To: arm design team
Subject: Kick-off, right arm for the humanoid

Our humanoid will hand things to people and work beside them, and it will be touched and bumped. It needs a seven-axis, humanlike right arm with a five-fingered hand and a touch skin of hexagonal tiles. We plan 50 a year.

**Work**
- Carry 2 kg in the palm at full stretch, in spells of a few minutes with rests.
- Shoulder centre to wrist at least 500 mm, to fingertip at least 700 mm.
- Raise the arm 160° forward and sideways, and fold the elbow 120°. Bend the wrist 50° and tilt it 30°, each way.
- Turn shoulder and elbow at 100°/s or faster.
- Press with at least 6 N at each fingertip.
- If power fails, the arm stays where it is.

**Touch**
- Cover upper arm, forearm and back of the hand, with sensing points no more than 25 mm apart.
- Notice a push of 2 N and grade pushes up to 25 N.
- A damaged area of skin can be changed without taking the arm apart.

**Limits**
- At most 7 kg, including everything bolted to the torso.
- Upper arm and forearm no thicker than 100 mm, skin included, so that they enter the openings a clothed human arm does.
- Indoor use. No cables outside the arm.

**Torso interface, fixed**
- A 40 mm spigot, up to 3 mm high, with an oblong opening of 30 x 18 mm for the connector. Six M5 screws on a 54 mm circle, entering 10 mm. One 5 mm dowel, 13 mm from the centre.
- One M12 connector at the centre brings 24 V, 400 W in all, and a CAN pair.

**Who builds it**
We are a small robot builder with a machine shop. Technicians assemble by hand at benches. We can run a handful of simple moulds, but no production tooling.

**Design reasoning**

**What 2 kg at full stretch asks of each joint**

I set the elbow 300 mm from the shoulder and the wrist 264 mm further on. The payload sits about 80 mm beyond the wrist. Held level, it loads the shoulder with 2 × 9.81 × 0.644 = 12.6 N·m. The moving limb, estimated at 4.6 kg centred 0.23 m out, adds 10.4 N·m, so the shoulder holds about 23 N·m. The elbow carries 6.8 N·m of payload and about 2.7 N·m of forearm and hand, so 9.5 N·m. With the elbow bent square, the upper arm's roll axis can see the same 9.5 N·m.

**A shoulder that fits in its own barrel**

The lift axis runs fore and aft through a barrel, held on both sides by a fork 69 mm wide inside. A planetary gearmotor of the needed class is over 100 mm long and would stick out of the fork. A flat strain wave reducer with a frameless motor fits, so swing, lift and roll become three hollow modules of one family.

Swing and lift use a size 20 reducer at 120:1, rated 28 N·m. The motor's air gap is 34 mm across and 11 mm long. At an assumed lasting shear of 16 kPa it gives 16 kPa × π/2 × 0.034² × 0.011 = 0.32 N·m, below its rating of 0.4. With 78% passed by the reducer, that is 0.32 × 120 × 0.78 = 30.0 N·m at the joint. At 120°/s the motor turns at 2400 rpm. The roll uses a size 17 set at 100:1, rated 16 N·m.

The swing's crossed roller bearing, 50 x 66 x 8, takes the whole arm's moment alone. The other two are 35 x 46 x 5, and the lift gets a second support in the rear cheek. Steel pins in arc slots stop these axes 1° past their ranges.

**The elbow: weight kept high, fold kept deep**

A strain wave module across the elbow would be 66 mm long, against 53 mm between the forearm's cheeks, and its weight would hang 300 mm out. I lay a 36 mm gearmotor along the upper arm instead and turn the corner with 2:1 bevel gears. The gearmotor's 8 N·m becomes 16 N·m before gear losses, so I rate the joint at 15.

The pinion has two bearings of its own, so the gearhead's bearings don't carry the tooth forces. Each end of the cross shaft is a 1:10 taper, which joins shaft and hub without play. A slanted upper arm and a scooped forearm let the joint fold to 135°.

**A wrist inside a 54 mm mouth**

The forearm roll gearmotor gives 2.3 N·m. Gears of 19 and 35 teeth raise that to 4.2 N·m before losses, and I rate the axis at 4.

Two more modules of the roll's size at the wrist would be 64 mm across, and the forearm ends at 54 mm. So two 600 N screw actuators lie in the forearm and push the hand about a small steel cross. Together they bend it, and against each other they tilt it. Their lever is 22 mm in the middle and about 11 mm at 60° of bend. Payload and hand ask up to about 2.3 N·m, so at the worst end the pair pushes with 2.3 / 0.011 = 210 N. In tilt at that bend each has a lever of only 12 × cos 60° = 6 mm, so one pushes and one pulls with 2.3 / 0.012 = 190 N. The hand's covers are notched for the rails, so bend and tilt can be combined.

**Fingers driven from the palm**

Tendons from the rear forearm would have to pass the roll spindle's 11 mm bore and the wrist. Instead each finger has its own 200 N linear servo, in the palm or the thumb's base, and needs only a thin twin lead. With the finger open, the servo's lever is 5.2 mm, which gives 1.03 N·m at the knuckle. Crossed steel links curl the outer joints along, so the pad moves as if on a 132 mm lever, and a long finger presses with 7.8 N.

**Skin that wraps without wrinkling**

A chip under every tile would mean placing hundreds of small boards on curved faces by hand. I choose a passive matrix. A rubber film carries printed electrodes, a carbon-loaded rubber sheet lies on it, and a mat of tiles presses the two together. Ten rows, eighteen columns and two grounds fill a 30-way socket.

A single sleeve would be dragged at the roll seams and crushed in the elbow. So there are five sections, and none crosses a moving seam. The upper arm is a rounded tube and the front forearm a cone. Both unroll flat, so film and sheet are cut from 0.5 mm stock. The rear forearm and the hand curve two ways, so theirs are moulded, 1 mm thick. That takes four simple moulds. With 1.3 mm tiles the skin is 2.3 or 3.3 mm thick.

**Making fifty sets**

Housings, cheeks and plates are turned, milled or laser-cut, mostly in 6061 aluminium. The modules' hubs, the roll spindle and the wrist rails are 7075. Bearing seats that must line up are bored in one set-up where the shape allows. Shells and finger segments are sintered in PA12, which allows slots and bosses without moulds, and their pivot holes are reamed. The tile mats are sintered too, with bridges 2 mm wide that keep each mat in one piece. Motors, reducers, brakes, encoders, bearings and actuators are bought.

**Three cores from torso to wrist**

Two power cores and a bus cable, each 2 mm thick, pass from driver board to driver board. They run through a 10 mm tube in each module, round the elbow shaft and through the forearm spindle to the last driver. From there two sleeved 3 mm cables cross the wrist. A loop behind the elbow gearmotor feeds the fold. Its length of about 210 mm, against 181 mm needed, is an estimate to try on the first arm.

**Putting it together, and getting back in**

Each module is built as a gear half and a motor half, then joined. The driver boards go on outside, the lift's on the roll module. The fork closes round the lift module. Elbow, forearm roll and hand follow as bench-built groups. The upper arm's shells go on along the way, those of forearm and hand after the hand is fitted, and the skin last. Each sleeve is slit along one seam and held by peelable adhesive. To change one, peel it off, unplug its ribbon and spring on the next. Most of the arm's shell screws lie underneath.

**Check against the brief**

- *Payload:* met for holding. The shoulder needs 23 N·m of 28, the elbow 9.5 of 15, and the wrist 210 N of 1200 in bend, or 190 N of 600 at each actuator in tilt. The closed shells cool poorly, so the drivers cut back as they warm. How long a spell lasts is to be tested. With less than 23 N·m at the shoulder the loaded arm would sink, perhaps onto someone. So every driver whose joint has a brake stops the joint and closes the brake before it cuts back below what the load needs. This is to be tried on the loaded arm before it works near people.
- *Reach:* met, 564 mm to the wrist and about 770 mm to the fingertip.
- *Travel:* met. The arm rises 180° both ways, the elbow folds 135°, and the wrist moves ±60° and ±35°. The bend is still less than a human wrist's, the price of the short gap in which the push rods work.
- *Speed:* met by rating, 120°/s at shoulder and elbow.
- *Fingertip force:* met by calculation, 7.8 N on the long fingers with the hand open, which is the weakest position. Friction in pins and links comes off this and is to be tested.
- *Power failure:* the swing and lift brakes hold 0.6 × 120 = 72 N·m and the roll's 60 N·m, so that part is met. These exceed the reducers' repeated peaks of 57 and 37 N·m, so they may close on a moving arm only in an emergency. Whether the reducers' momentary peaks allow even that has to be confirmed with their maker. The elbow's brake is ordered with 0.1 N·m and holds 0.1 × 100 × 2 = 20 N·m, where the load asks 9.5. The forearm's, with 0.02 N·m, holds 0.02 × 157 × 35 / 19 = 5.8 N·m, where the load asks 2.3 at most. So these two are met as well. The wrist screws' self-locking is to be tested.
- *Sensing points:* met within each section, less than 20 mm apart, but missed elsewhere. Across the roll seams of upper arm and forearm, up to 35 and 37 mm lie between tile centres along the limb, and the shoulder barrel, the elbow's cheeks and the wrist stay bare. Tiles have to be added there, or the humanoid's team asked which places may go without. A finger caught in the closing elbow may therefore go unfelt, and 50 mm from the axis the joint's peak of 22 N·m, plus the loaded forearm's 9.5 N·m when it folds downward, would press it with 31.5 / 0.05 = 630 N. So the elbow's driver stops and reopens the joint when the motor's current shows a catch. Before release for work near people, the force that remains must be measured, with folding slowed to 100°/s if need be.
- *2 N to 25 N:* to be tested. I expect about 100 kΩ at 1 N and 3.3 kΩ at 30 N, but no sample has been measured.
- *Skin change:* met in layout, as each section comes off alone. Whether the tile mats' bridges, 0.85 mm thick, stand being sprung open is to be tested.
- *Mass:* about 5.9 kg by adding up the pieces, against 7, to be weighed. It is above my first budget of 5.2 kg, because of reducers, brakes and bearings in sizes that are sold.
- *Thickness:* met, 89 mm at the upper arm, and less than 100 mm even from corner to corner.
- *Supply:* all joints at rated torque and speed give about 220 W. Losses come on top: at 78% the three reducers alone raise it to about 260 W, before motors, other gears and screws. The motor rail's fuse passes only 24 × 12.5 = 300 W, so all joints working at once may blow it. The full losses have to be worked out and a shared power limit set in the drivers, then tested. With brakes and logic the fuses pass 360 W, within the 400 W.
- *Cables:* met in that they stay within the arm's outline, but they lie bare between fork disc and barrel and across the wrist's gap. Both places need a flexible cover, so that nothing snags there.
- *Torso interface:* met in its hole pattern, missed in its supply. The recess is 3 mm deep for a spigot up to 3 mm high, so it has to be cut deeper for the flange to seat. The brief names 24 V and a CAN pair, but the arm also needs separate 24 V feeds for brakes and logic through the connector, and a clamp for braking energy in the torso. Before release it has to be settled with the humanoid's team whether the torso gives these. If not, the arm has to split a single feed and take up the braking energy itself, and that has to be worked out.
- *Indoor use and tooling:* met. Indoors the arm needs no sealing against rain, and four simple moulds are within the handful allowed.

The model still lacks four things called for above: the separate 24 V feeds with the torso's clamp for braking energy, tiles on the bare places, covers over the bare cables and the deeper torso recess.

design.py (build123d, millimetres) builds the pieces and their assembly, and ends with product, the parts list, where each made piece names the folder of its shop programs. Its other words: bodies: what moves as one, the first standing still; joins: how the copies of a body hold; joints: a tree, each at 0 in the pose drawn; stops: copies that meet at the end of a range; loops: pins that close a linkage; couples: gears, screws, belts and cables; cables: drawn only; order: each copy with the way it comes from, and how far; show: about six seconds of the product at work; stands: false if it is held, hung or bolted down; mounted: what a wall, door or bench holds; part_of: the larger machine; yearly: how many are made in a year; spec: the ratings, loads, sizes and flows of such a product; drives: what moves each axis; tools: tool points with their payload; tolerances: datums, sizes and fits that matter, by piece. Part 1 of 5:

FILE: design.py
"""Seven-axis humanlike right arm with a five-fingered hand and a touch skin of hexagonal tiles."""
import math
from bisect import bisect
from collections import namedtuple
from functools import cache
from itertools import accumulate

from build123d import *
from build123d.topology import SkipClean


# ---------------------------------------------------------------- skeleton
SHOULDER_HEIGHT = 501.6  # over the lowest fingertip
SWING_X, SWING_Z = -7, 10  # the swing axis, from the shoulder's centre
UPPER_SEAM = 128  # shoulder to the roll seam
UPPER_ARM = 300
ELBOW_X = -4  # the elbow lies behind the upper arm's axis
FORE_SEAM = 129  # elbow to the roll seam
FORE_END = 247
FOREARM, WRIST_Z = 264, 5  # the wrist bends about a line over the forearm's axis
ELBOW_POSE, ELBOW_MOST = 71, 135  # from straight
FORE_ROLL_POSE = 45  # from palm down
TILT_POSE = -7
SEAM_GAP = 0.6
ADDUCTION = 30
SWING_RANGE, LIFT_RANGE, ROLL_RANGE, FORE_ROLL_RANGE = (-50, 180), (-ADDUCTION, 180), (-80, 110), (5, 175)
OVERRUN = 1  # from a range's end to its metal stop

X, Y, Z = Vector(1, 0, 0), Vector(0, 1, 0), Vector(0, 0, 1)


def frame(origin, z_dir, x_dir=None):
    return Location(Plane(origin, x_dir=x_dir, z_dir=z_dir))


SHOULDER = Pos(0, 0, SHOULDER_HEIGHT)
ELBOW = SHOULDER * Pos(ELBOW_X, 0, -UPPER_ARM)
FORE = ELBOW * Rot(0, 90 - ELBOW_POSE, 0)  # x runs down the forearm
FRONT = FORE * Rot(FORE_ROLL_POSE, 0, 0)  # y toward the thumb, z out of the back of the hand
WRIST = FRONT * Pos(FOREARM, 0, WRIST_Z)
HAND = FRONT * Pos(FOREARM, 0, 0) * Rot(0, 0, TILT_POSE)
ALONG = frame((0, 0, 0), X, Y)  # lays a turned piece along a link's x
DOWN = frame((0, 0, 0), X, -Z)  # x down the upper arm, z to its front

# ---------------------------------------------------------------- holes and standard parts
PITCH = {2: 0.4, 2.5: 0.45, 3: 0.5, 4: 0.7, 5: 0.8}
CLEAR = {2: 2.4, 2.5: 2.9, 3: 3.4, 4: 4.5, 5: 5.5}
SINK = {2: 4.5, 2.5: 5.6, 3: 6.75, 4: 9}  # ISO 10642 heads
CAP = {2: (3.8, 1.5), 3: (5.5, 2.5), 4: (7, 3), 5: (8.5, 4)}  # ISO 4762: head, key
POINT = 0.3  # a drill's point, in diameters
TIGHT = 0.005  # a side, on the seats of ball bearings (k5, N7)
PRESS, SLIP = 0.02, 0.02  # a dowel's holes are so much under and over its size
DOWEL_POSITION = 0.025  # in the joint modules, the zone in which their axes lie
CIRCLIPS, CIRCLIP_GAP = {15: (14.3, 1), 17: (16.2, 1), 20: (19, 1.2)}, 30  # DIN 471: groove and thickness; the gap's angle
TRUNK_CLIP, LEAD_CLIP, CLIP_FOOT = (6.6, 2.2, 0.9), (3.2, 3.1, 3.4), 2  # they take the cables' pull


def polar(r, angle):
    return r * math.cos(math.radians(angle)), r * math.sin(math.radians(angle))


def circle_of(r, count, z, first=0):
    return [(*polar(r, first + k * 360 / count), z) for k in range(count)]


def plain(spots, along, d, depth, **more):
    return [dict(at=tuple(p), along=tuple(along), d=d, depth=depth, **more) for p in spots]


def clear(spots, along, m, depth):
    return plain(spots, along, CLEAR[m], depth)


def counterbored(spots, along, d, depth):
    return plain(spots, along, d, depth, flat=True)


def sunk(spots, along, m, depth):
    return plain(spots, along, CLEAR[m], depth, sink=SINK[m])


def reamed(spots, along, d, depth, blind=False):
    return plain(spots, along, d, depth, ream=True, blind=blind)


def tapped(spots, along, m, depth, blind=False):
    return plain(spots, along, m, depth, tap=True, blind=blind)


def bit(h):
    """The room that one hole takes, from its mouth along +z."""
    r, depth, lip = h["d"] / 2, h["depth"], h.get("sink", 0) / 2
    points = [(0, 0), (lip, 0), (r, lip - r)] if lip else [(0, 0), (r, 0)]
    points.append((r, depth))
    if h.get("blind"):
        core = r - PITCH[h["d"]] / 2 if h.get("tap") else r - 0.05
        depth += 2 * PITCH[h["d"]] if h.get("tap") else 1
        points += [(core, h["depth"]), (core, depth)]
        depth += 2 * core * POINT
    return Solid.revolve(Face(Wire.make_polygon([(a, 0, b) for a, b in [*points, (0, depth)]])), 360, Axis.Z)


def drill(holes):
    add([frame(h["at"], h["along"]) * bit(h) for h in holes], mode=Mode.SUBTRACT)


def seated(place, holes):
    """Where screws sit whose heads bear at the mouths of these holes."""
    return [place * frame(h["at"], -Vector(h["along"])) for h in holes]


def threads(holes):
    return [{"male": False, "d": h["d"], "pitch": PITCH[h["d"]], "from": list(h["at"]), "to": list(Vector(h["at"]) + Vector(h["along"]) * h["depth"])} for h in holes]


def chamfered(profile):
    """A section's corners (r, z); a third number is that corner's chamfer."""
    out = []
    for k, p in enumerate(profile):
        for q in (profile[k - 1], profile[(k + 1) % len(profile)]) if len(p) > 2 else (None,):
            share = p[2] / math.dist(p[:2], q[:2]) if q else 0
            out.append(tuple(round(p[i] + share * (q[i] - p[i]), 4) if q else p[i] for i in (0, 1)))
    return out


def outline(points, plane=Plane.XY):
    return plane * Face(Wire.make_polygon([(*p, 0) for p in points]))


def section(profile):
    return outline(chamfered(profile), Plane.XZ)


def block(x0, x1, y0, y1, z0, z1):
    return Solid.make_box(abs(x1 - x0), abs(y1 - y0), abs(z1 - z0), Plane((min(x0, x1), min(y0, y1), min(z0, z1))))


def rod(r, start, along, length):
    return Solid.make_cylinder(r, length, Plane(start, z_dir=along))


def turned(profile, holes=()):
    with BuildPart() as piece:
        revolve(section(profile), Axis.Z)
        if holes:
            drill(holes)
    return piece.part


def ring(r0, r1, z0, z1, edge=0.2):
    return [(r0, z0, edge), (r1, z0, edge), (r1, z1, edge), (r0, z1, edge)]


def screw(head, m, length, key, top):
    with BuildPart() as piece:
        revolve(section([(0, top), *head, (m / 2, -length, 0.12 * m), (0, -length)]), Axis.Z)
        with BuildSketch(Plane.XY.offset(top)):
            RegularPolygon(key / 2, 6, major_radius=False)
        extrude(amount=-0.4 * m, mode=Mode.SUBTRACT)
    return piece.part


@cache
def cap_screw(m, length):
    d, key = CAP[m]
    return screw([(d / 2, m, 0.1 * m), (d / 2, 0), (m / 2, 0)], m, length, key, m)


@cache
def sunk_screw(m, length):
    return screw([(1.12 * m, 0), (m / 2, -0.62 * m)], m, length, 0.63 * m, 0)


@cache
def button_screw(m, length):
    return screw([(0.38 * m, 0.55 * m), (0.66 * m, 0.42 * m), (0.86 * m, 0.22 * m), (0.95 * m, 0.08 * m), (0.95 * m, 0), (m / 2, 0)], m, length, 0.6 * m, 0.55 * m)


def make_tapping_screw():  # 2.2 x 9.5
    return turned([(0, 1.8), (1.4, 1.8), (2.1, 1.05), (2.1, 0), (1.1, 0), (1.1, -7.7), (0.2, -9.5), (0, -9.5)])


@cache
def dowel(d, length):
    return turned([(0, 0), (d / 2, 0, 0.1 * d), (d / 2, length, 0.1 * d), (0, length)])


@cache
def race(bore, outside, width, outer):
    split = bore / 2 + 0.32 * (outside - bore) / 2 + 0.03 * outer
    track = [(split, 0), (split, width / 2 - 0.4), (split - 0.4, width / 2), (split, width / 2 + 0.4), (split, width)]
    r = (outside if outer else bore) / 2
    return turned([(r, 0, 0.3), *track, (r, width, 0.3)])


@cache
def circlip(d):  # its lugs are left off
    groove, thick = CIRCLIPS[d]
    with BuildPart() as clip:
        revolve(section(ring(groove / 2, d / 2 + 1.4, 0, thick, 0.05)), Axis.Z, 360 - CIRCLIP_GAP)
    return clip.part


def circlip_groove(d, z, way):
    """It starts at the face that the clip holds, and is a tenth wider than the clip."""
    groove, thick = CIRCLIPS[d]
    return groove / 2, *sorted((z, z + way * (thick + 0.1)))


def cut_groove(r, z0, z1):
    revolve(section([(r, z0), (r + 2, z0), (r + 2, z1), (r, z1)]), Axis.Z, mode=Mode.SUBTRACT)


def sector(r0, r1, start, end):
    with BuildSketch(mode=Mode.PRIVATE) as face:
        with BuildLine():
            for r in (r0, r1):
                CenterArc((0, 0), r, start, end - start)
            for angle in (start, end):
                Line(polar(r0, angle), polar(r1, angle))
        make_face()
    return face.sketch


def stop_slot(r, pin, swept, open_by=0):
    """The slot for a stop pin that sweeps these angles; one that is open outward is a rebate."""
    past = OVERRUN + math.degrees(math.asin(pin / 2 / r))
    slot = sector(r - pin / 2 - 0.3, r + pin / 2 + 0.3 + open_by, min(swept) - past, max(swept) + past)
    return slot.faces()[0].fillet_2d(1.6, slot.vertices())


@cache
def parallel_key(w, length, high=None):
    """DIN 6885 A, along z from 0, its back on x = 0."""
    with BuildPart() as key:
        with BuildSketch(Plane.YZ):
            with Locations((0, length / 2)):
                SlotOverall(length, w, rotation=90)
        extrude(amount=high or w)
    return key.part


def cable_clip(wide, high, lift):
    """Stands on z = 0; the cables run along y, so far over its foot."""
    with BuildPart() as clip:
        with BuildSketch(Plane.XZ):
            with Locations((0, lift + high / 2)):
                RectangleRounded(wide + 1.6, high + 1.6, high / 2 + 0.7)
            Rectangle(wide + 1.6, lift + high / 2, align=(Align.CENTER, Align.MIN))
            Rectangle(clip_screw(wide) + 2.2, CLIP_FOOT, align=(Align.MIN, Align.MIN))
            with Locations((0, lift + high / 2)):
                RectangleRounded(wide, high, high / 2 - 0.05, mode=Mode.SUBTRACT)
        extrude(amount=2, both=True)
        drill(clear([(clip_screw(wide), 0, CLIP_FOOT)], -Z, 2, CLIP_FOOT))
    return clip.part


def clip_screw(wide):
    return wide / 2 + 3


# ---------------------------------------------------------------- circuit boards
BOARD_T, SPACER, TALL_SPACER, STANDOFF = 1.6, 1.5, 3, 5
BOARD_HOLE = 2.2
DRIVER_SIZE, DRIVER_HOLES, JOINT_DRIVER_HOLES = (42, 32), [(-18, 13), (18, -13)], [(11.5, 13), (-9.5, -13)]
READOUT_SIZE, READOUT_HOLES = (30, 22), [(-12, -8), (12, 8)]
HAND_BOARD_SIZE, HAND_BOARD_HOLES = (34, 30), [(-14, 12), (14, -12)]
BOARD_CORNER = 2
GAP_PAD, GAP_PAD_AT = (16, 13), (5.6, -8.5)  # under a joint driver's transistors: it takes their 0.9 W to the housing, at 4.5 K/W
# Where each board's plugs sit: x, y and the way that the mouth faces
JOINT_PLUGS = {"power in": (-12.8, 10.3, 90), "power out": (1.5, 10.3, 90), "motor": (15.5, -8.5, 0), "bus in": (-17, 1, 180), "bus out": (-17, -8.2, 180), "brake": (17.4, 10.3, 0), "encoder": (12.3, 3.7, 0)}
DRIVER_PLUGS = {"power in": (-8, 10.8, 90), "power out": (3, 10.8, 90), "motor": (0, -10.8, 270), "bus in": (-17, 4, 180), "bus out": (15.3, 12, 90), "brake": (11, -12, 270), "hall": (-14.1, -11.4, 270), "encoder": (17, 1.5, 0)}
READOUT_PLUGS = {"bus": (10, -7, 270), "tail": (-2.5, 5.5, 90)}
HAND_PLUGS = {"power in": (-11.8, -1, 180), "bus in": (-11.1, -11.2, 270), "skin": (-2.1, -11.5, 270), "thumb swing": (6.3, -11.5, 270),
              "little": (-6.5, 11.5, 90), "ring": (2, 11.5, 90), "middle": (10.5, 11.5, 90), "index": (13.2, 3.8, 0), "thumb": (13.2, -4.6, 0)}


def flat_board(size, holes):
    with BuildPart() as board:
        with BuildSketch():
            RectangleRounded(*size, BOARD_CORNER)
            with Locations(*holes):
                Circle(BOARD_HOLE / 2, mode=Mode.SUBTRACT)
        extrude(amount=BOARD_T)
    return board.part


def make_joint_driver():
    return flat_board(DRIVER_SIZE, JOINT_DRIVER_HOLES)


def make_axis_driver():
    return flat_board(DRIVER_SIZE, DRIVER_HOLES)


def make_skin_readout():
    return flat_board(READOUT_SIZE, READOUT_HOLES)


def make_hand_board():
    return flat_board(HAND_BOARD_SIZE, HAND_BOARD_HOLES)


def make_gap_pad():  # as it is squeezed
    with BuildPart() as pad:
        Box(*GAP_PAD, TALL_SPACER, align=(Align.CENTER, Align.CENTER, Align.MIN))
    return pad.part


def spacer(long):
    return turned(ring(1.1, 2.2, 0, long))


STANDOFF_THREADS = [{"male": male, "d": 2, "pitch": PITCH[2], "from": [0, 0, a], "to": [0, 0, b]} for male, a, b in ((True, 0, -8), (False, STANDOFF, 1))]


def make_standoff():  # M2, male and female
    with BuildPart() as standoff:
        with BuildSketch():
            RegularPolygon(2, 6, major_radius=False)
        extrude(amount=STANDOFF)
        revolve(section([(0, 0), (1, 0), (1, -8, 0.2), (0, -8)]), Axis.Z)
        drill(tapped([(0, 0, STANDOFF)], -Z, 2, STANDOFF - 1))
    return standoff.part


def board_taps(seat, holes, depth, blind=False):
    """The tapped holes of a board whose spacers stand on this seat."""
    return tapped([tuple(round(v, 3) for v in (seat * Pos(x, y, 0)).position) for x, y in holes], -Plane(seat).z_dir, 2, depth, blind)


def clip_tap(seat, clip, depth):
    return board_taps(seat, [(clip_screw(clip[0]), 0)], depth)


# ---------------------------------------------------------------- joint modules of axes 1 to 3
# z runs from the output to the back; in the motor half, x points to where the leads come out.
# An output: its face, crossed roller bearing, screw circle, O-ring seat, and the retainer's radius and screws (circle, count, length)
Output = namedtuple("Output", "face bore outside wide circle seal rim screws")
LIGHT = Output(0, 35, 46, 5, 13.5, 19.5, 32, (28, 6, 8))
HEAVY = Output(-5, 50, 66, 8, 20, 27, 40, (36.5, 8, 12))  # it takes the whole arm's moment alone
# A flat strain wave set: the radii of spline, cup, screw circle and housing
Reducer = namedtuple("Reducer", "spline cup circle housing")
SIZE_17, SIZE_20 = Reducer(30, 21.6, 27, 32), Reducer(35, 25.6, 31, 35.8)
MODULE_R, MODULE_FLAT, CORNER_CIRCLE = 32, 28, 28.2
PILOT_DEEP, OUTPUT_DOWEL_IN, NUT_PITCH = 1, 6, 0.75
NUT_SLOTS, NUT_SLOT_W, NUT_SLOT_DEEP = 6, 4, {LIGHT: 1.5, HEAVY: 2.5}  # in a ring nut's face, for the dogs of a socket; 25 N m
ROLLER_BACK, LIP_Z, NIP = 9.5, 11.3, 0.2  # the retainer stays NIP short of its housing, and so clamps the outer ring
CUP_Z, CUP_BOSS, BOSS_R, SPIGOT_R, CUP_CIRCLE, CUP_DOWEL_IN = 12, 1.5, 14, 7.5, 11, 6.5  # the hub touches the cup on its boss only
SPLINE_Z, JOINT_Z, MOTOR_Z, FLANGE_Z, FRONT_SCREW_Z = 20, 23, 26, 30, 11
STATOR_R, STACK, WINDING_END = 25, (31, 42), 2.6
ROTOR_R, AIR_GAP, MAGNET_T, ROTOR_HUB = 17, 0.4, 1.5, (31.4, 41.4)  # the magnets are as long as the stack, and pass outside the bearings' bosses
WINDING_ROOM, WINDING_FLOOR = (15.1, 24), 27.6
ROTOR_BEARINGS, ROTOR_WIDE, SLIDING_SEAT, SHAFT_R = (27, 41.8), 4, 13.5 + TIGHT, 10 + TIGHT  # 6704: tight on the shaft, sliding in the housings
SHIM_Z = (45.8, 46.3)  # each outer ring meets a shoulder, the rear one through a shim that is picked for 0.02 to 0.04 of end play
SHAFT_Z, SHAFT_BORE, SHAFT_SEAL = (18.5, 61.2), 6.5, (8, 3)
GENERATOR_Z, GENERATOR_R, GENERATOR_FLAT = 21, 9.99, 9.2
BRAKE_SEAT_Z, BRAKE_SEAT_R, BRAKE_FLAT, RING_SEAT_Z, RING_SEAT_R = 46, 8.5, 8, 58.4, 7.8
SPIGOT_Z, MOTOR_END, MODULE_END = 44.9, 47, 66
BRAKE_Z, BRAKE_R, BRAKE_ROOM, BRAKE_CIRCLE, BRAKE_RECESS = (47.5, 61.5), 24, 24.5, 20, (13, 59.5)
TRACK_Z, HEAD_Z, HEAD_BORE, HEAD_CIRCLE = 62.9, (63.4, 65), 7.5, 19  # both encoder rings end at TRACK_Z
RING_T, RING_SHIM = 0.7, 0.3  # a shim under each ring sets its reading gap; the rings' tracks keep 0.7 from all else that moves past them
LEAD_Z, LEAD_HOLE, CABLE_NOTCH, GROOVE_W = 43.5, 4.5, 10, 7
TUBE_D, TUBE_WALL, TUBE_Z, TUBE_STEP = 12, 1, (3, 64.8), (5.7, round(TRACK_Z - RING_T - RING_SHIM, 1))
COVER_Z = MODULE_END - 0.8
# Dowels back the screws' grip against the reaction torque: two through the circular spline, and three across each end of the brake housing, spaced so that it fits one way only.
SPLINE_DOWEL, SPLINE_DOWEL_LONG, SPLINE_DOWEL_IN, SPLINE_DOWEL_TURN = 3, 12, 3, 12  # so many degrees from a screw
SPLINE_DOWEL_ROOM, DOWEL_ROOM = 0.1, 0.04  # in the spline, and in cup and brake housing, which their registers alone centre
HOUSING_DOWEL, HOUSING_DOWEL_IN, HOUSING_DOWEL_CIRCLE, HOUSING_DOWEL_ANGLES = 2.5, 4, 27.3, (41, 161, 221)
BACK_TURNS = (180, 0, 240)  # of each module's motor half against its gear half
STOP_PIN, STOP_LONG, STOP_AT, STOP_Z, REBATE_Z = 4, 10, (27, 15), -1.5, -1.8  # the pin of lift and roll: radius and angle, and its tip
SWING_STOP_AT, SWING_STOP_Z, SWING_SLOT_DEEP = (31.2, 90), -1, 3
JOINT_DRIVER_SEATS = [Rot(0, 0, angle) * frame((MODULE_FLAT, -1, 49.5), X, Y) for angle in (-60, 120)]


def roller_front(out):
    return ROLLER_BACK - out.wide


def nose(out):
    return out.bore / 2 - 1


def output_spots(out, z):
    """Six screws and a dowel; the eighth place is left to the cables."""
    spots = circle_of(out.circle, 8, z, 90)
    return spots[1:4] + spots[5:], spots[:1]


def output_holes(out, thick):
    """Screws and dowel of a link that is this thick over the output face."""
    screws, pin = output_spots(out, out.face - thick)
    return sunk(screws, Z, 4, thick) + reamed(pin, Z, 4 + SLIP, thick)


def cup_spots(z):
    """Six screws and two dowels."""
    spots = circle_of(CUP_CIRCLE, 8, z, 22.5)
    return spots[1:4] + spots[5:], spots[::4]


def hub_profile(out):
    bore, shoulder = TUBE_D / 2 - TUBE_WALL, 0.85 * out.bore / 2 + 0.15 * out.outside / 2 + 0.9
    mouth = [(bore, 0, 0.8)] if out is LIGHT else [(bore, 1, 0.8), (15, 1), (15, out.face, 0.5)]
    return [*mouth, (nose(out), out.face, 0.3), (nose(out), out.face + 1.2), (out.bore / 2, out.face + 1.2, 0.4), (out.bore / 2, ROLLER_BACK), (round(shoulder, 1), ROLLER_BACK, 0.2), (round(shoulder, 1), CUP_Z - 1, 0.2),
            (BOSS_R, CUP_Z - 1), (BOSS_R, CUP_Z, 0.2), (SPIGOT_R - 0.01, CUP_Z), (SPIGOT_R - 0.01, CUP_Z + CUP_BOSS, 0.3), (TUBE_D / 2 + 0.02, CUP_Z + CUP_BOSS, 0.3), (TUBE_D / 2 + 0.02, TUBE_Z[0]), (bore, TUBE_Z[0])]


def hub_holes(out):
    (screws, pin), (cup_screws, cup_pins) = output_spots(out, out.face), cup_spots(CUP_Z)
    return (tapped(screws, Z, 4, 8.6, blind=True) + reamed(pin, Z, 4 - PRESS, OUTPUT_DOWEL_IN, blind=True)
            + tapped(cup_screws, -Z, 4, 7.6, blind=True) + reamed(cup_pins, -Z, 4 - PRESS, CUP_DOWEL_IN, blind=True))


def nut_thread(out, male):
    return {"male": male, "d": out.bore, "pitch": NUT_PITCH, "from": [0, 0, out.face + 1.2 + 0.1 * (not male)], "to": [0, 0, roller_front(out) + 0.6 * male]}


def nut_profile(out):
    """It clamps the inner ring, and carries the O-ring."""
    z0, z1 = out.face + 1.3, roller_front(out)
    return [(out.bore / 2, z0, 0.2), (out.seal + 1.1, z0, 0.2), (out.seal + 1.1, z1 - 2.1), (out.seal, z1 - 2.1), (out.seal, z1, 0.3), (out.bore / 2, z1, 0.2)]


def retainer_profile(out):
    z0, z1, seat = out.face + 1.5, roller_front(out), out.outside / 2 + 0.02
    return [(out.seal + 1.25, z0, 0.3), (out.rim, z0, 0.3), (out.rim, z1 + 1, 0.3), (seat, z1 + 1, 0.3), (seat, z1), (out.seal + 1.25, z1, 0.3)]


def retainer_screws(out):
    return sunk(circle_of(*out.screws[:2], out.face + 1.5), Z, 2.5, roller_front(out) - out.face - 0.5)


def housing_front(out):
    return roller_front(out) + 1 + NIP


def housing_profile(out, reducer):
    z, seat, lip, room = housing_front(out), out.outside / 2, out.seal + 1.3 + 0.7 * (out is HEAVY), reducer.cup + 0.9
    outside = [(out.rim, z, 0.3), (out.rim, CUP_Z, 1), (reducer.housing, CUP_Z)] if out.rim > reducer.housing else [(reducer.housing, z, 0.3)]
    return [(seat, z, 0.3), *outside, (reducer.housing, JOINT_Z), (reducer.spline, JOINT_Z, 0.3), (reducer.spline, SPLINE_Z), (room, SPLINE_Z), (room, LIP_Z), (lip, LIP_Z), (lip, ROLLER_BACK), (seat, ROLLER_BACK)]


def spline_spots(reducer, z):
    return circle_of(reducer.circle, 6, z, 30 * (reducer is SIZE_17))


def spline_dowel_spots(reducer, z, turn=0):
    return circle_of(reducer.circle, 2, z, 30 * (reducer is SIZE_17) + SPLINE_DOWEL_TURN + turn)


def housing_dowel_spots(z, turn=0):
    return [(*polar(HOUSING_DOWEL_CIRCLE, angle + turn), z) for angle in HOUSING_DOWEL_ANGLES]


# Size 17 is screwed together from the front, size 20 from the back.
SMALL_SCREWS = clear(spline_spots(SIZE_17, FRONT_SCREW_Z), Z, 3, SPLINE_Z - FRONT_SCREW_Z)
LARGE_SCREWS = clear(spline_spots(SIZE_20, FLANGE_Z), -Z, 3, FLANGE_Z - MOTOR_Z)


def housing_holes(out, reducer):
    z = housing_front(out)
    holes = tapped(circle_of(*out.screws[:2], z), Z, 2.5, out.face + 2.2 + out.screws[2] - z, blind=True)
    holes += reamed([(*polar(*STOP_AT), z)], Z, STOP_PIN + SLIP, 3.3, blind=True) * (out is LIGHT)
    holes += reamed(spline_dowel_spots(reducer, SPLINE_Z), -Z, SPLINE_DOWEL - PRESS, SPLINE_DOWEL_IN, blind=True)
    if reducer is SIZE_17:
        return holes + counterbored(spline_spots(reducer, z), Z, 6, FRONT_SCREW_Z - z) + SMALL_SCREWS
    return holes + tapped(spline_spots(reducer, SPLINE_Z), -Z, 3, 6.8, blind=True)


def motor_housing_profile(reducer):
    z, flange = JOINT_Z + 0.2, [(reducer.housing, FLANGE_Z, 0.3), (MODULE_R, FLANGE_Z)] * (reducer.housing > MODULE_R)
    return [(reducer.spline, z, 0.3), (reducer.housing, z), *flange, (MODULE_R, MOTOR_END, 0.3), (STATOR_R, MOTOR_END, 0.5), (STATOR_R, STACK[0]),
            (SLIDING_SEAT, ROTOR_BEARINGS[0] + ROTOR_WIDE, 0.3), (SLIDING_SEAT, ROTOR_BEARINGS[0]), (12.3, ROTOR_BEARINGS[0]), (12.3, MOTOR_Z), (reducer.spline, MOTOR_Z)]


def motor_housing_holes(reducer):
    small = reducer is SIZE_17
    holes = tapped(circle_of(CORNER_CIRCLE, 6, MOTOR_END, 30), -Z, 3, 10, blind=True) + plain([(MODULE_FLAT, 0, LEAD_Z)], -X, LEAD_HOLE, MODULE_FLAT - STATOR_R + 0.5)
    holes += [h for seat in JOINT_DRIVER_SEATS[:1 + small] for h in board_taps(seat, JOINT_DRIVER_HOLES[1:], 7)]
    holes += reamed(housing_dowel_spots(MOTOR_END), -Z, HOUSING_DOWEL - PRESS, HOUSING_DOWEL_IN, blind=True)
    if small:
        return holes + tapped(spline_spots(reducer, MOTOR_Z), Z, 3, 5.8, blind=True) + reamed(spline_dowel_spots(reducer, MOTOR_Z, -BACK_TURNS[2]), Z, SPLINE_DOWEL + SLIP, SPLINE_DOWEL_IN + 0.2, blind=True)
    return holes + LARGE_SCREWS + reamed(spline_dowel_spots(reducer, FLANGE_Z), -Z, SPLINE_DOWEL + SLIP, FLANGE_Z - MOTOR_Z)


RETAINER_PIN_HOLE = reamed([(*polar(*STOP_AT), LIGHT.face + 1.5)], Z, STOP_PIN - PRESS, 4)
SWING_SLOT = stop_slot(SWING_STOP_AT[0], STOP_PIN, [SWING_STOP_AT[1] - a for a in SWING_RANGE])
BRAKE_HOUSING = [(SLIDING_SEAT, ROTOR_BEARINGS[1], 0.3), (WINDING_ROOM[0], ROTOR_BEARINGS[1], 0.3), (WINDING_ROOM[0], SPIGOT_Z), (STATOR_R + 0.01, SPIGOT_Z, 0.4), (STATOR_R + 0.01, MOTOR_END), (MODULE_R, MOTOR_END, 0.3),
                 (MODULE_R, MODULE_END, 0.3), (BRAKE_ROOM, MODULE_END, 0.3), (BRAKE_ROOM, BRAKE_Z[0]), (12.1, BRAKE_Z[0]), (12.1, SHIM_Z[1]), (SLIDING_SEAT, SHIM_Z[1])]
BRAKE_SCREWS = sunk(circle_of(BRAKE_CIRCLE, 3, SPIGOT_Z, 60), Z, 2.5, BRAKE_Z[0] - SPIGOT_Z)
BRAKE_HOUSING_HOLES = (clear(circle_of(CORNER_CIRCLE, 6, MODULE_END, 30), -Z, 3, MODULE_END - MOTOR_END) + BRAKE_SCREWS
                       + [h for seat in JOINT_DRIVER_SEATS for h in board_taps(seat, JOINT_DRIVER_HOLES[:1], 7)]
                       + reamed(housing_dowel_spots(MOTOR_END), Z, HOUSING_DOWEL + DOWEL_ROOM, HOUSING_DOWEL_IN + 0.3, blind=True)
                       + reamed(housing_dowel_spots(MODULE_END), -Z, HOUSING_DOWEL - PRESS, HOUSING_DOWEL_IN, blind=True))
BRAKE_TAPS = tapped(circle_of(BRAKE_CIRCLE, 3, BRAKE_Z[0], 60), Z, 2.5, 5) + tapped(circle_of(HEAD_CIRCLE, 3, BRAKE_Z[1], 60), -Z, 2, 6)
HEAD_SCREWS = sunk(circle_of(HEAD_CIRCLE, 3, HEAD_Z[1], 60), -Z, 2, HEAD_Z[1] - BRAKE_Z[1])
ROTOR_SHAFT = [(SHAFT_SEAL[0], SHAFT_Z[0], 0.3), (GENERATOR_R, SHAFT_Z[0], 0.3), (GENERATOR_R, ROTOR_BEARINGS[0]), (SHAFT_R, ROTOR_BEARINGS[0] + 0.3), (SHAFT_R, ROTOR_BEARINGS[0] + ROTOR_WIDE),
               (11, ROTOR_BEARINGS[0] + ROTOR_WIDE, 0.2), (11, ROTOR_BEARINGS[1], 0.2), (SHAFT_R, ROTOR_BEARINGS[1]), (SHAFT_R, BRAKE_SEAT_Z, 0.3), (BRAKE_SEAT_R, BRAKE_SEAT_Z), (BRAKE_SEAT_R, RING_SEAT_Z, 0.2),
               (RING_SEAT_R, RING_SEAT_Z), (RING_SEAT_R, SHAFT_Z[1], 0.3), (SHAFT_BORE, SHAFT_Z[1], 0.3), (SHAFT_BORE, SHAFT_Z[0] + SHAFT_SEAL[1]), (SHAFT_SEAL[0], SHAFT_Z[0] + SHAFT_SEAL[1])]
GENERATOR_GROOVE = circlip_groove(20, GENERATOR_Z, -1)
CABLE_TUBE = [(TUBE_D / 2 - TUBE_WALL, TUBE_Z[0], 0.2), (TUBE_D / 2, TUBE_Z[0], 0.3), (TUBE_D / 2, TUBE_STEP[1]), TUBE_STEP, (TUBE_STEP[0], TUBE_Z[1], 0.2), (TUBE_D / 2 - TUBE_WALL, TUBE_Z[1], 0.2)]
# It stands still, bears the turning tube's end and covers its rim.
CABLE_GUIDE = [(TUBE_STEP[0] + 0.03, 63.9, 0.2), (HEAD_BORE + 0.06, 63.9, 0.2), (HEAD_BORE + 0.06, HEAD_Z[1]), (8.5, HEAD_Z[1]), (8.5, 65.8, 0.2), (5.9, 65.8), (5.4, 65.65), (5.05, 65.3), (4.9, HEAD_Z[1]), (TUBE_STEP[0] + 0.03, HEAD_Z[1])]
CUP_SCREWS = clear(cup_spots(CUP_Z + CUP_BOSS)[0], -Z, 4, CUP_BOSS)


def cover_holes(back):
    return sunk(circle_of(CORNER_CIRCLE, 6, back, 30), -Z, 3, back - MODULE_END)


def cover_rim(back):
    return [(BRAKE_ROOM - 0.02, COVER_Z, 0.3), (BRAKE_ROOM - 0.02, MODULE_END), (MODULE_R, MODULE_END), (MODULE_R, back)]


def cut_flats(at, z0, z1):
    with BuildSketch(Plane.XY.offset(z0), mode=Mode.PRIVATE) as waste:
        Circle(at + 12)
        RegularPolygon(at, 6, major_radius=False, rotation=30, mode=Mode.SUBTRACT)
    extrude(waste.sketch, z1 - z0, dir=Z, mode=Mode.SUBTRACT)


def make_output_hub():
    return turned(hub_profile(LIGHT), hub_holes(LIGHT))


def make_swing_hub():
    return turned(hub_profile(HEAVY), hub_holes(HEAVY))


def ring_nut(out):
    with BuildPart() as nut:
        revolve(section(nut_profile(out)), Axis.Z)
        with BuildSketch(Plane.XY.offset(nut_profile(out)[0][1])):
            with PolarLocations(out.seal, NUT_SLOTS):
                Rectangle(8, NUT_SLOT_W)
        extrude(amount=NUT_SLOT_DEEP[out], mode=Mode.SUBTRACT)
    return nut.part


def make_ring_nut():
    return ring_nut(LIGHT)


def make_swing_nut():
    return ring_nut(HEAVY)


def make_retainer():
    return turned(retainer_profile(LIGHT), retainer_screws(LIGHT) + RETAINER_PIN_HOLE)


def make_swing_retainer():
    with BuildPart() as retainer:
        revolve(section(retainer_profile(HEAVY)), Axis.Z)
        extrude(Pos(0, 0, HEAVY.face + 1.5) * SWING_SLOT, SWING_SLOT_DEEP, dir=Z, mode=Mode.SUBTRACT)
        drill(retainer_screws(HEAVY))
    return retainer.part


def make_gear_housing():
    return turned(housing_profile(LIGHT, SIZE_17), housing_holes(LIGHT, SIZE_17))


def make_swing_housing():
    return turned(housing_profile(HEAVY, SIZE_20), housing_holes(HEAVY, SIZE_20))


def motor_housing(reducer):
    (r0, r1), top = WINDING_ROOM, ROTOR_BEARINGS[0] + ROTOR_WIDE
    with BuildPart() as housing:
        revolve(section(motor_housing_profile(reducer)), Axis.Z)
        revolve(section([(r0, WINDING_FLOOR), (r1, WINDING_FLOOR), (r1, top), (r0, top)]), Axis.Z, mode=Mode.SUBTRACT)
        cut_flats(MODULE_FLAT, FLANGE_Z, MOTOR_END)
        drill(motor_housing_holes(reducer))
    return housing.part


def make_motor_housing():
    return motor_housing(SIZE_20)


def make_small_motor_housing():
    return motor_housing(SIZE_17)


def make_brake_housing():
    with BuildPart() as housing:
        revolve(section(BRAKE_HOUSING), Axis.Z)
        cut_flats(MODULE_FLAT, MOTOR_END, MODULE_END)
        add(block(BRAKE_ROOM - 2, MODULE_R, -CABLE_NOTCH / 2, CABLE_NOTCH / 2, BRAKE_Z[1], MODULE_END), mode=Mode.SUBTRACT)
        drill(BRAKE_HOUSING_HOLES)
    return housing.part


def make_rotor_shaft():
    with BuildPart() as shaft:
        revolve(section(ROTOR_SHAFT), Axis.Z)
        cut_groove(*GENERATOR_GROOVE)
        add([block(GENERATOR_FLAT, 11, -5, 5, SHAFT_Z[0], ROTOR_BEARINGS[0]), block(BRAKE_FLAT, 11, -5, 5, BRAKE_SEAT_Z, SHAFT_Z[1])], mode=Mode.SUBTRACT)
    return shaft.part


def with_flat(profile, flat):
    """A hub whose bore takes a flat of the rotor shaft."""
    with BuildPart() as hub:
        revolve(section(profile), Axis.Z)
        add(block(flat + 0.02, flat + 1.1, -4, 4, profile[0][1], profile[-1][1]))
    return hub.part


def make_cable_tube():
    return turned(CABLE_TUBE)


def make_cable_guide():
    return turned(CABLE_GUIDE)


def flexspline(reducer):
    z, r, end = CUP_Z, reducer.cup, MOTOR_Z - 0.4
    return turned([(SPIGOT_R, z), (r, z, 0.3), (r, end), (r - 0.5, end), (r - 0.5, z + 0.5), (BOSS_R, z + 0.5), (BOSS_R, z + CUP_BOSS), (SPIGOT_R, z + CUP_BOSS)],
                  CUP_SCREWS + reamed(cup_spots(z)[1], Z, 4 + DOWEL_ROOM, CUP_BOSS))


def circular_spline(reducer):
    return turned(ring(reducer.cup + 0.05, reducer.spline - 0.01, SPLINE_Z, MOTOR_Z, 0.3),
                  clear(spline_spots(reducer, SPLINE_Z), Z, 3, MOTOR_Z - SPLINE_Z) + reamed(spline_dowel_spots(reducer, SPLINE_Z), Z, SPLINE_DOWEL + SPLINE_DOWEL_ROOM, MOTOR_Z - SPLINE_Z))


def wave_generator(reducer):
    r, cam, end = reducer.cup - 0.55, reducer.cup - 6.6, MOTOR_Z - 0.4
    return with_flat([(GENERATOR_R + 0.01, GENERATOR_Z, 0.2), (cam, GENERATOR_Z), (cam, SPLINE_Z), (r, SPLINE_Z, 0.3), (r, end, 0.3), (cam, end), (cam, 23.5), (11, 23.5),
                      (11, ROTOR_BEARINGS[0]), (GENERATOR_R + 0.01, ROTOR_BEARINGS[0], 0.2)], GENERATOR_FLAT)


def make_stator():
    r, (z0, z1), ends, bore = STATOR_R - 0.02, STACK, WINDING_END, ROTOR_R + AIR_GAP
    coil = bore + 0.6
    return turned([(coil, z0 - ends, 1), (23.5, z0 - ends, 1), (23.5, z0), (r, z0, 0.3), (r, z1, 0.3), (23.5, z1), (23.5, z1 + ends, 1), (coil, z1 + ends, 1), (coil, z1), (bore, z1), (bore, z0), (coil, z0)])


def make_winding_bush():
    return turned(ring(LEAD_HOLE / 2 - 0.5, LEAD_HOLE / 2 - 0.02, 0, MODULE_FLAT - STATOR_R - 0.2, 0.15))


def make_rotor():
    (z0, z1), (front, back), iron = STACK, ROTOR_HUB, ROTOR_R - MAGNET_T
    return turned([(11.02, front, 0.2), (iron, front), (iron, z0), (ROTOR_R, z0, 0.2), (ROTOR_R, z1, 0.2), (iron, z1), (iron, back), (11.02, back, 0.2)])


def make_brake():
    (z0, z1), (r, floor) = BRAKE_Z, BRAKE_RECESS
    return turned([(10.6, z0, 0.3), (BRAKE_R, z0, 0.3), (BRAKE_R, z1, 0.3), (r, z1, 0.3), (r, floor), (10.6, floor, 0.3)], BRAKE_TAPS)


def make_brake_hub():
    return with_flat(ring(BRAKE_SEAT_R + 0.02, 10.5, BRAKE_SEAT_Z, RING_SEAT_Z), BRAKE_FLAT)


def make_motor_ring():
    r, seat, web, under = RING_SEAT_R + 0.02, RING_SEAT_Z + RING_SHIM, SHAFT_Z[1] - 0.8, TRACK_Z - RING_T
    return turned([(r, seat), (10.2, seat), (10.2, web), (12.3, web), (12.3, under), (16, under), (16, TRACK_Z), (11.5, TRACK_Z), (11.5, SHAFT_Z[1]), (r, SHAFT_Z[1])])


def make_output_ring():
    r, z = TUBE_STEP[0] + 0.02, TRACK_Z - RING_T
    return turned([(r, z), (10.7, z), (10.7, TRACK_Z), (6.8, TRACK_Z), (6.8, z + 1.3), (r, z + 1.3)])


def make_motor_ring_shim():
    return turned(ring(RING_SEAT_R + 0.05, 10, RING_SEAT_Z, RING_SEAT_Z + RING_SHIM, 0.03))


def make_output_ring_shim():
    return turned(ring(TUBE_STEP[0] + 0.05, 6.5, TUBE_STEP[1], TUBE_STEP[1] + RING_SHIM, 0.03))


def make_encoder_head():
    with BuildPart() as head:
        revolve(section([(HEAD_BORE, HEAD_Z[0]), (HEAD_CIRCLE + 2.5, HEAD_Z[0]), (HEAD_CIRCLE + 2.5, HEAD_Z[1]), (HEAD_BORE, HEAD_Z[1])]), Axis.Z)
        add([rod(2.2, (*h["at"][:2], BRAKE_Z[1]), Z, HEAD_Z[0] - BRAKE_Z[1]) for h in HEAD_SCREWS])
        drill(HEAD_SCREWS)
    return head.part


def make_bearing_shim():
    return turned(ring(12.1, 13.4, *SHIM_Z, 0.05))


def make_shaft_seal():  # 12 x 16 x 3, between rotor shaft and cable tube
    (r, long), z, lip = SHAFT_SEAL, SHAFT_Z[0], TUBE_D / 2
    return turned([(r - 0.7, z), (r + 0.04, z), (r + 0.04, z + long), (lip + 0.4, z + long), (lip - 0.04, z + 0.8), (lip + 0.5, z + 0.5), (lip + 0.9, z + 2.2), (r - 0.7, z + 2.2)])


def hub_seal(out):
    with BuildPart() as seal:
        Torus(out.seal + 0.75, 0.75)
    return seal.part


def seal_seat(out):
    return Pos(0, 0, roller_front(out) - 1.05)


# ---------------------------------------------------------------- shoulder
DISC_R, DISC_Y, DISC_T, DISC_FLAT = 40, 48, 10, 34.5
CHEEK_R, FRONT_CHEEK_T, REAR_CHEEK_T = 28, 5.5, 5
CHEEK_PAD, CHEEK_SCREWS, CHEEK_DOWELS = 20, (-6.5, 6.5), (-15, 15)
PAD_DOWEL, PAD_DOWEL_LONG, PAD_DOWEL_IN = 5, 12, 7  # the dowels take the lift's torque
GROOVE_DEEP, CAP_BORE = 3.7, 10
LIFT_FACE = SWING_X + DISC_FLAT + PILOT_DEEP
LIFT_SPAN = 2 * DISC_FLAT + PILOT_DEEP  # output face to the rear cheek
TORSO_BACK, TRUNNION_BACK, HANGER_BACK = 78, 69.5, 70.5
LEG_HALF, LEG_BACK, LUG_T, LUG_HIGH, LEG_SCREWS = 22, 16, 10, 14, (-14, 0, 14)
LEG_FRONT, LEG_END = housing_front(LIGHT), UPPER_SEAM - HANGER_BACK
LUG_FACE = LEG_BACK - LIFT_FACE  # in the roll module's x
TOP_SHELL_SCREW = (LIFT_FACE - 11, -39)  # x, z from the shoulder

SWING = SHOULDER * frame((SWING_X, DISC_Y + DISC_T - PILOT_DEEP - HEAVY.face, SWING_Z), Y, X)
LIFT = SHOULDER * frame((LIFT_FACE, 0, 0), -X, -Z)
ROLL = SHOULDER * frame((0, 0, -UPPER_SEAM), Z, -X)
MODULES = (SWING, LIFT, ROLL)
BACKS = SWING_BACK, LIFT_BACK, ROLL_BACK = [module * Rot(0, 0, turn) for module, turn in zip(MODULES, BACK_TURNS)]  # the motor halves

# Torso face: pilot 40 H7, six M5 on a 54 circle for screws 10 deep, a 5 mm dowel and a 12 mm bore for the socket
PILOT_FLOOR, TORSO_ROOM = TORSO_BACK - 3, (22, 70.6)
TORSO_CIRCLE, TORSO_TURN = 27, 15  # the cable groove passes between two of the holes
TORSO_FLANGE = [(6, TORSO_ROOM[1], 0.5), TORSO_ROOM, (TORSO_ROOM[0], COVER_Z, 0.3), *cover_rim(TORSO_BACK), (20, TORSO_BACK, 0.5), (20, PILOT_FLOOR), (6, PILOT_FLOOR, 0.3)]
SOCKET_T, SOCKET_EARS, SOCKET_Z = 2.5, 10.5, 68.5
SOCKET_HOLES = sunk(circle_of(SOCKET_EARS, 2, PILOT_FLOOR + SOCKET_T, 90), -Z, 2, SOCKET_T)
TORSO_HOLES = (cover_holes(TORSO_BACK) + tapped(circle_of(TORSO_CIRCLE, 6, TORSO_BACK, TORSO_TURN), -Z, 5, TORSO_BACK - COVER_Z) + reamed([(-13, 0, PILOT_FLOOR)], -Z, 5, PILOT_FLOOR - TORSO_ROOM[1])
               + tapped(circle_of(SOCKET_EARS, 2, PILOT_FLOOR, 90), -Z, 2, PILOT_FLOOR - TORSO_ROOM[1]) + reamed(housing_dowel_spots(MODULE_END), Z, HOUSING_DOWEL + SLIP, HOUSING_DOWEL_IN + 0.3, blind=True))
HOOD_R, HOOD_WALL, HOOD_Z, HOOD_SPAN, HOOD_WEB = 45, 1.5, (27.5, TORSO_BACK - 0.2), (-120, 30), 2.6  # over the swing driver
HOOD_SEATS = [JOINT_DRIVER_SEATS[0] * Pos(x, y, TALL_SPACER + BOARD_T + STANDOFF) for x, y in JOINT_DRIVER_HOLES]
TRUNNION_R, TRUNNION_ROOM, TRUNNION_GROOVE_Z = 17.5 + TIGHT, (15.5, 73.5), 68.4  # bearing 6707; the cables bend in the hollow
TRUNNION = [(0, COVER_Z), *cover_rim(TRUNNION_BACK), (18.8, TRUNNION_BACK), (18.8, LIFT_SPAN), (TRUNNION_R, LIFT_SPAN), (TRUNNION_R, LIFT_SPAN + REAR_CHEEK_T, 0.3), (0, LIFT_SPAN + REAR_CHEEK_T)]
HANGER = [(0, COVER_Z), *cover_rim(HANGER_BACK + LUG_HIGH), (0, HANGER_BACK + LUG_HIGH)]
HANGER_BUSH_X, HANGER_ROOM = 4, (10.5, MODULE_END)
TOP_READOUT_SEAT = frame((18.5, 12, HANGER_BACK), Z, -Y)
HANGER_HOLES = (cover_holes(HANGER_BACK) + plain([(HANGER_BUSH_X, 0, HANGER_BACK)], -Z, TUBE_D, HANGER_BACK - MODULE_END) + board_taps(TOP_READOUT_SEAT, READOUT_HOLES, HANGER_BACK - COVER_Z)
                + tapped([(LUG_FACE, y, HANGER_BACK + LUG_HIGH / 2) for y in LEG_SCREWS], X, 5, LUG_T)
                + reamed(housing_dowel_spots(HANGER_BACK, BACK_TURNS[2]), -Z, HOUSING_DOWEL + SLIP, HANGER_BACK - MODULE_END))
LEG_HOLES = clear([(LEG_END - LUG_HIGH / 2, y, LEG_FRONT) for y in LEG_SCREWS], Z, 5, LEG_BACK - LEG_FRONT)
LEG_SHELL_HOLE = tapped([(-TOP_SHELL_SCREW[1], LEG_HALF, LIFT_FACE - TOP_SHELL_SCREW[0])], -Y, 3, 8, blind=True)
DISC_BACK = HEAVY.face + PILOT_DEEP
DISC_FACE = DISC_BACK - DISC_T
DISC = [(6, DISC_FACE, 1), (DISC_R, DISC_FACE, 0.5), (DISC_R, DISC_BACK, 0.5), (nose(HEAVY) + 0.02, DISC_BACK, 0.3), (nose(HEAVY) + 0.02, HEAVY.face), (6, HEAVY.face, 0.3)]
DISC_SCREWS = output_holes(HEAVY, DISC_T - PILOT_DEEP)
DISC_DOWELS = [h for s in (1, -1) for h in reamed([(s * DISC_FLAT, y, DISC_BACK - DISC_T / 2) for y in CHEEK_DOWELS], -s * X, PAD_DOWEL - PRESS, PAD_DOWEL_IN, blind=True)]
KEY_HOLES = plain(circle_of(HEAVY.screws[0], 4, DISC_FACE, 45), Z, 4.5, DISC_T)  # to the retainer's screws

DISC_HOLES = (DISC_SCREWS + DISC_DOWELS + KEY_HOLES + reamed([(*polar(*SWING_STOP_AT), DISC_BACK)], -Z, STOP_PIN - PRESS, DISC_BACK - SWING_STOP_Z + STOP_LONG, blind=True)
              + [h for s in (1, -1) for h in tapped([(s * DISC_FLAT, y, DISC_BACK - DISC_T / 2) for y in CHEEK_SCREWS], -s * X, 4, 8.5, blind=True)])
FRONT_FACE = PILOT_DEEP - FRONT_CHEEK_T


def pad_holes(z, along, thick):
    """A cheek's two screws and two dowels, in the lift module's frame."""
    screws, pins = ([(-SWING_Z - a, -DISC_Y - DISC_T / 2, z) for a in row] for row in (CHEEK_SCREWS, CHEEK_DOWELS))
    return sunk(screws, along, 4, thick) + reamed(pins, along, PAD_DOWEL + SLIP / 2, thick)


FRONT_PAD_HOLES, REAR_PAD_HOLES = pad_holes(FRONT_FACE, Z, FRONT_CHEEK_T), pad_holes(LIFT_SPAN + REAR_CHEEK_T, -Z, REAR_CHEEK_T)
FRONT_CHEEK_HOLES = output_holes(LIGHT, -FRONT_FACE) + FRONT_PAD_HOLES + reamed([(0, 0, PILOT_DEEP)], -Z, CAP_BORE, FRONT_CHEEK_T)
REAR_CHEEK_BORE = 44.03  # the bearing is bonded in
LIFT_REBATE = stop_slot(STOP_AT[0], STOP_PIN, [STOP_AT[1] + a for a in LIFT_RANGE], 3)
CABLE_CAP = [(0, FRONT_FACE - 6), (5.75, FRONT_FACE - 6, 0.8), (5.75, FRONT_FACE), (CAP_BORE / 2 + 0.02, FRONT_FACE), (CAP_BORE / 2 + 0.02, FRONT_FACE + 1.8, 0.3),
             (4, FRONT_FACE + 1.8), (4, FRONT_FACE - 4), (0, FRONT_FACE - 4)]


def cable_groove(top):
    return block(0, MODULE_R + 1, -GROOVE_W / 2, GROOVE_W / 2, COVER_Z, top)


def make_torso_flange():
    with BuildPart() as flange:
        revolve(section(TORSO_FLANGE), Axis.Z)
        add(cable_groove(TORSO_ROOM[1]), mode=Mode.SUBTRACT)
        drill(TORSO_HOLES)
    return flange.part


def make_torso_socket():
    z = PILOT_FLOOR
    with BuildPart() as socket:
        with BuildSketch(Plane.XY.offset(z)):
            SlotCenterToCenter(2 * SOCKET_EARS, 7, rotation=90)
            Circle(5, mode=Mode.SUBTRACT)
        extrude(amount=SOCKET_T)
        revolve(section([(0, SOCKET_Z), (5.95, SOCKET_Z, 0.3), (5.95, z), (8, z), (8, z + SOCKET_T), (6, z + SOCKET_T), (6, z + 8, 0.5), (4.5, z + 8), (4.5, z + 2), (0, z + 2)]), Axis.Z)
        drill(SOCKET_HOLES)
    return socket.part


def make_driver_hood():
    (z0, z1), (start, end) = HOOD_Z, HOOD_SPAN
    with BuildPart() as module:
        revolve(section([(0, 0), (SIZE_20.housing + 0.3, 0), (SIZE_20.housing + 0.3, FLANGE_Z + 3.3), (MODULE_R + 0.3, FLANGE_Z + 3.3), (MODULE_R + 0.3, 90), (0, 90)]), Axis.Z)
        cut_flats(MODULE_FLAT + 0.3, FLANGE_Z + 3.3, MODULE_END - 0.3)
    with BuildPart() as hood:
        extrude(Pos(0, 0, z0) * sector(20, HOOD_R, start, end), z1 - z0, dir=Z)
        fillet(hood.edges().filter_by(GeomType.CIRCLE).group_by(SortBy.RADIUS)[-1], HOOD_WALL)
        extrude(Pos(0, 0, z0 + HOOD_WALL) * sector(19, HOOD_R - HOOD_WALL, start + 2.5, end - 2.5), z1 - z0 - 2 * HOOD_WALL, dir=Z, mode=Mode.SUBTRACT)
        add([seat * rod(3.3, (0, 0, 0), Z, 8) & rod(HOOD_R - HOOD_WALL / 2, (0, 0, z0), Z, z1 - z0) for seat in HOOD_SEATS])
        add([module.part, *[seat * rod(2.1, (0, 0, HOOD_WEB), Z, 8) for seat in HOOD_SEATS], *[seat * rod(CLEAR[2] / 2, (0, 0, 0), Z, 8) for seat in HOOD_SEATS]], mode=Mode.SUBTRACT)
    return hood.part


def make_trunnion_cover():
    with BuildPart() as cover:
        revolve(section(TRUNNION), Axis.Z)
        add([rod(TRUNNION_ROOM[0], (0, 0, COVER_Z), Z, TRUNNION_ROOM[1] - COVER_Z), cable_groove(TRUNNION_GROOVE_Z)], mode=Mode.SUBTRACT)
        drill(cover_holes(TRUNNION_BACK))
    return cover.part


def make_roll_hanger():
    with BuildPart() as hanger:
        revolve(section([(0, COVER_Z), *cover_rim(HANGER_BACK), (0, HANGER_BACK)]), Axis.Z)
        with BuildSketch(Plane.XY.offset(HANGER_BACK)):
            with Locations((LUG_FACE + LUG_T / 2, 0)):
                RectangleRounded(LUG_T, 2 * LEG_HALF, 1)
        extrude(amount=LUG_HIGH)
        add(rod(HANGER_ROOM[0], (0, 0, COVER_Z), Z, HANGER_ROOM[1] - COVER_Z), mode=Mode.SUBTRACT)
        drill(HANGER_HOLES)
    return hanger.part


def make_lift_housing():
    """The lift module's gear housing, with the leg that carries the roll module."""
    with BuildPart() as housing:
        with BuildSketch(Plane.XY.offset(LEG_FRONT)) as plan:
            Circle(SIZE_20.housing)
            Rectangle(LEG_END, 2 * LEG_HALF, align=(Align.MIN, Align.CENTER))
            fillet(plan.vertices().filter_by_position(Axis.X, 24, 32), 8)
            Circle(SIZE_20.circle, mode=Mode.SUBTRACT)
        extrude(amount=LEG_BACK - LEG_FRONT)
        revolve(section(housing_profile(LIGHT, SIZE_20)), Axis.Z)
        drill(housing_holes(LIGHT, SIZE_20) + LEG_HOLES + LEG_SHELL_HOLE)
    return housing.part


def make_fork_disc():
    with BuildPart() as disc:
        revolve(section(DISC), Axis.Z)
        add(block(-DISC_FLAT, DISC_FLAT, -50, 50, -20, 20), mode=Mode.INTERSECT)
        drill(DISC_HOLES)
    return disc.part


def tangent(point, r, side):
    """Where a line from this point touches the circle r about the origin."""
    return polar(r, math.degrees(math.atan2(point[1], point[0]) + side * math.acos(r / math.hypot(*point))))


def cheek_plan(z):
    low, high = (CHEEK_PAD - SWING_Z, -DISC_Y), (-CHEEK_PAD - SWING_Z, -DISC_Y)
    with BuildSketch(Plane.XY.offset(z)) as plan:
        with BuildLine():
            Polyline(tangent(low, CHEEK_R, 1), low, (low[0], low[1] - DISC_T), (high[0], high[1] - DISC_T), high, tangent(high, CHEEK_R, -1))
            ThreePointArc(tangent(high, CHEEK_R, -1), (0, CHEEK_R), tangent(low, CHEEK_R, 1))
        make_face()
        fillet(plan.vertices().group_by(Axis.Y)[0], 1.5)
    return plan.sketch


def make_front_cheek():
    with BuildPart() as cheek:
        extrude(cheek_plan(FRONT_FACE), FRONT_CHEEK_T, dir=Z)
        add(rod(nose(LIGHT) + 0.02, (0, 0, 0), Z, PILOT_DEEP), mode=Mode.SUBTRACT)
        with BuildSketch(Plane.XY.offset(PILOT_DEEP)):  # the cables' groove
            SlotCenterPoint((0, -(DISC_Y - 5) / 2), (0, 0), GROOVE_W)
        extrude(amount=-GROOVE_DEEP, mode=Mode.SUBTRACT)
        extrude(Pos(0, 0, REBATE_Z) * LIFT_REBATE, PILOT_DEEP - REBATE_Z, dir=Z, mode=Mode.SUBTRACT)
        drill(FRONT_CHEEK_HOLES)
    return cheek.part


def make_rear_cheek():
    with BuildPart() as cheek:
        extrude(cheek_plan(LIFT_SPAN), REAR_CHEEK_T, dir=Z)
        add(rod(REAR_CHEEK_BORE / 2, (0, 0, LIFT_SPAN), Z, REAR_CHEEK_T), mode=Mode.SUBTRACT)
        drill(REAR_PAD_HOLES)
    return cheek.part


def cable_bush(length):
    return turned(ring(TUBE_D / 2 - 0.8, TUBE_D / 2 - 0.02, 0, length, 0.3))


def make_cable_cap():
    return turned(CABLE_CAP)


# ---------------------------------------------------------------- elbow
TONGUE_R, PLATE_Y, PLATE_T = 26, 20, 6
TONGUE_Y = PLATE_Y + PLATE_T
FLANGE_R, FLANGE_T, FLANGE_RIM, FLANGE_SCREW_X, FLANGE_WEB = 30, 13, 3, 17, 8.5
PLATE_TOP = UPPER_ARM - UPPER_SEAM - FLANGE_RIM
BEVEL_MODULE, BEVEL_FACE, BEVEL_SHIFT, WHEEL_TEETH, BEVEL_PINION_TEETH = 1.5, 8, 0.3, 30, 15
PINION_BEARINGS, PINION_BEARING_WIDE, PINION_SEAT, PINION_END = (24.5, 38.5), 7, 15 + TIGHT, 47.8  # 6903: tight on the pinion's stem
PINION_BLOCK_X, PINION_BLOCK_SCREW, PINION_BLOCK_DOWEL, TONGUE_SCREW_Z = 22, (17, 30), (9, 35), 35
GEARMOTOR_Z, GEARMOTOR_R, GEARMOTOR_LONG, GEARMOTOR_FLANGE, GEARMOTOR_SCREWS = 50, 18, 104, (39.6, 3), 16.3
ELBOW_SHAFT_R, SHAFT_END = 6, 33
TAPER, TAPER_FROM, HUB_FROM = 1 / 10, 25, 25.4  # its screw, at 6 N m, draws each hub onto a taper, which then holds 26 N m without play
HUB_KEY, HUB_KEY_LONG, HUB_KEY_Z, HUB_KEY_FLOOR, HUB_KEYWAY, HUB_WASHER_T = 2, 6, 26.2, 4.6, 6.7, 2  # keys set the two hubs in line
WHEEL_SEAT, WHEEL_Y, ELBOW_SHOULDER = 7.5, (-4, 17), 19
ELBOW_KEY, ELBOW_KEY_LONG, ELBOW_KEY_DEEP = 5, 20, 3
ELBOW_KEY_Y = WHEEL_Y[0] + 0.5
ELBOW_STOP_R = 18  # the pin stands behind the axis
TONGUE_WALL, PARTITION, CABLE_LANE, DRUM_R = 2, (-6.4, -5.4), (-13.2, -6.4), 10  # the gears have a closed room; the cables pass beside it, round a drum
ELBOW_SEAT = 24 - 2 * TIGHT  # bearing 6901
CHEEK_Y, CHEEK_T, ELBOW_HUB_T, ELBOW_HUB_R, ELBOW_BOSS, ELBOW_CIRCLE = 26.6, 5, 2, 28.5, 9, 25
HUB_FACE = CHEEK_Y + CHEEK_T + ELBOW_HUB_T
WINDOWS = [(66, 36, 48), (126, 15, 42)]  # height, width and length of the side plates' windows
LOWER_SHELL_SCREWS = [(-ELBOW_X, 96), (-ELBOW_X, 154)]  # under the skin
ELBOW_DRIVER_SEAT = frame((-ELBOW_X, -TONGUE_Y, 125), -Y, -Z)
LOWER_READOUT_SEAT = frame((0, TONGUE_Y, 125), Y, X)
ARM_CLIP = frame((18, -TONGUE_Y, 95), -Y, -X)
ACROSS = frame((0, 0, 0), Y, Z)  # lays a turned piece along the elbow's axis


def taper_r(z):
    return round(ELBOW_SHAFT_R - (z - TAPER_FROM) * TAPER / 2, 3)


ELBOW_FLANGE = [(6, -FLANGE_WEB, 1), (18.6, -FLANGE_WEB), (18.6, -FLANGE_T, 0.8), (FLANGE_R, -FLANGE_T, 0.5), (FLANGE_R, PILOT_DEEP, 0.3), (nose(LIGHT) + 0.02, PILOT_DEEP, 0.3), (nose(LIGHT) + 0.02, 0), (6, 0, 0.3)]
FLANGE_SCREW_Z = -(FLANGE_T + FLANGE_RIM) / 2
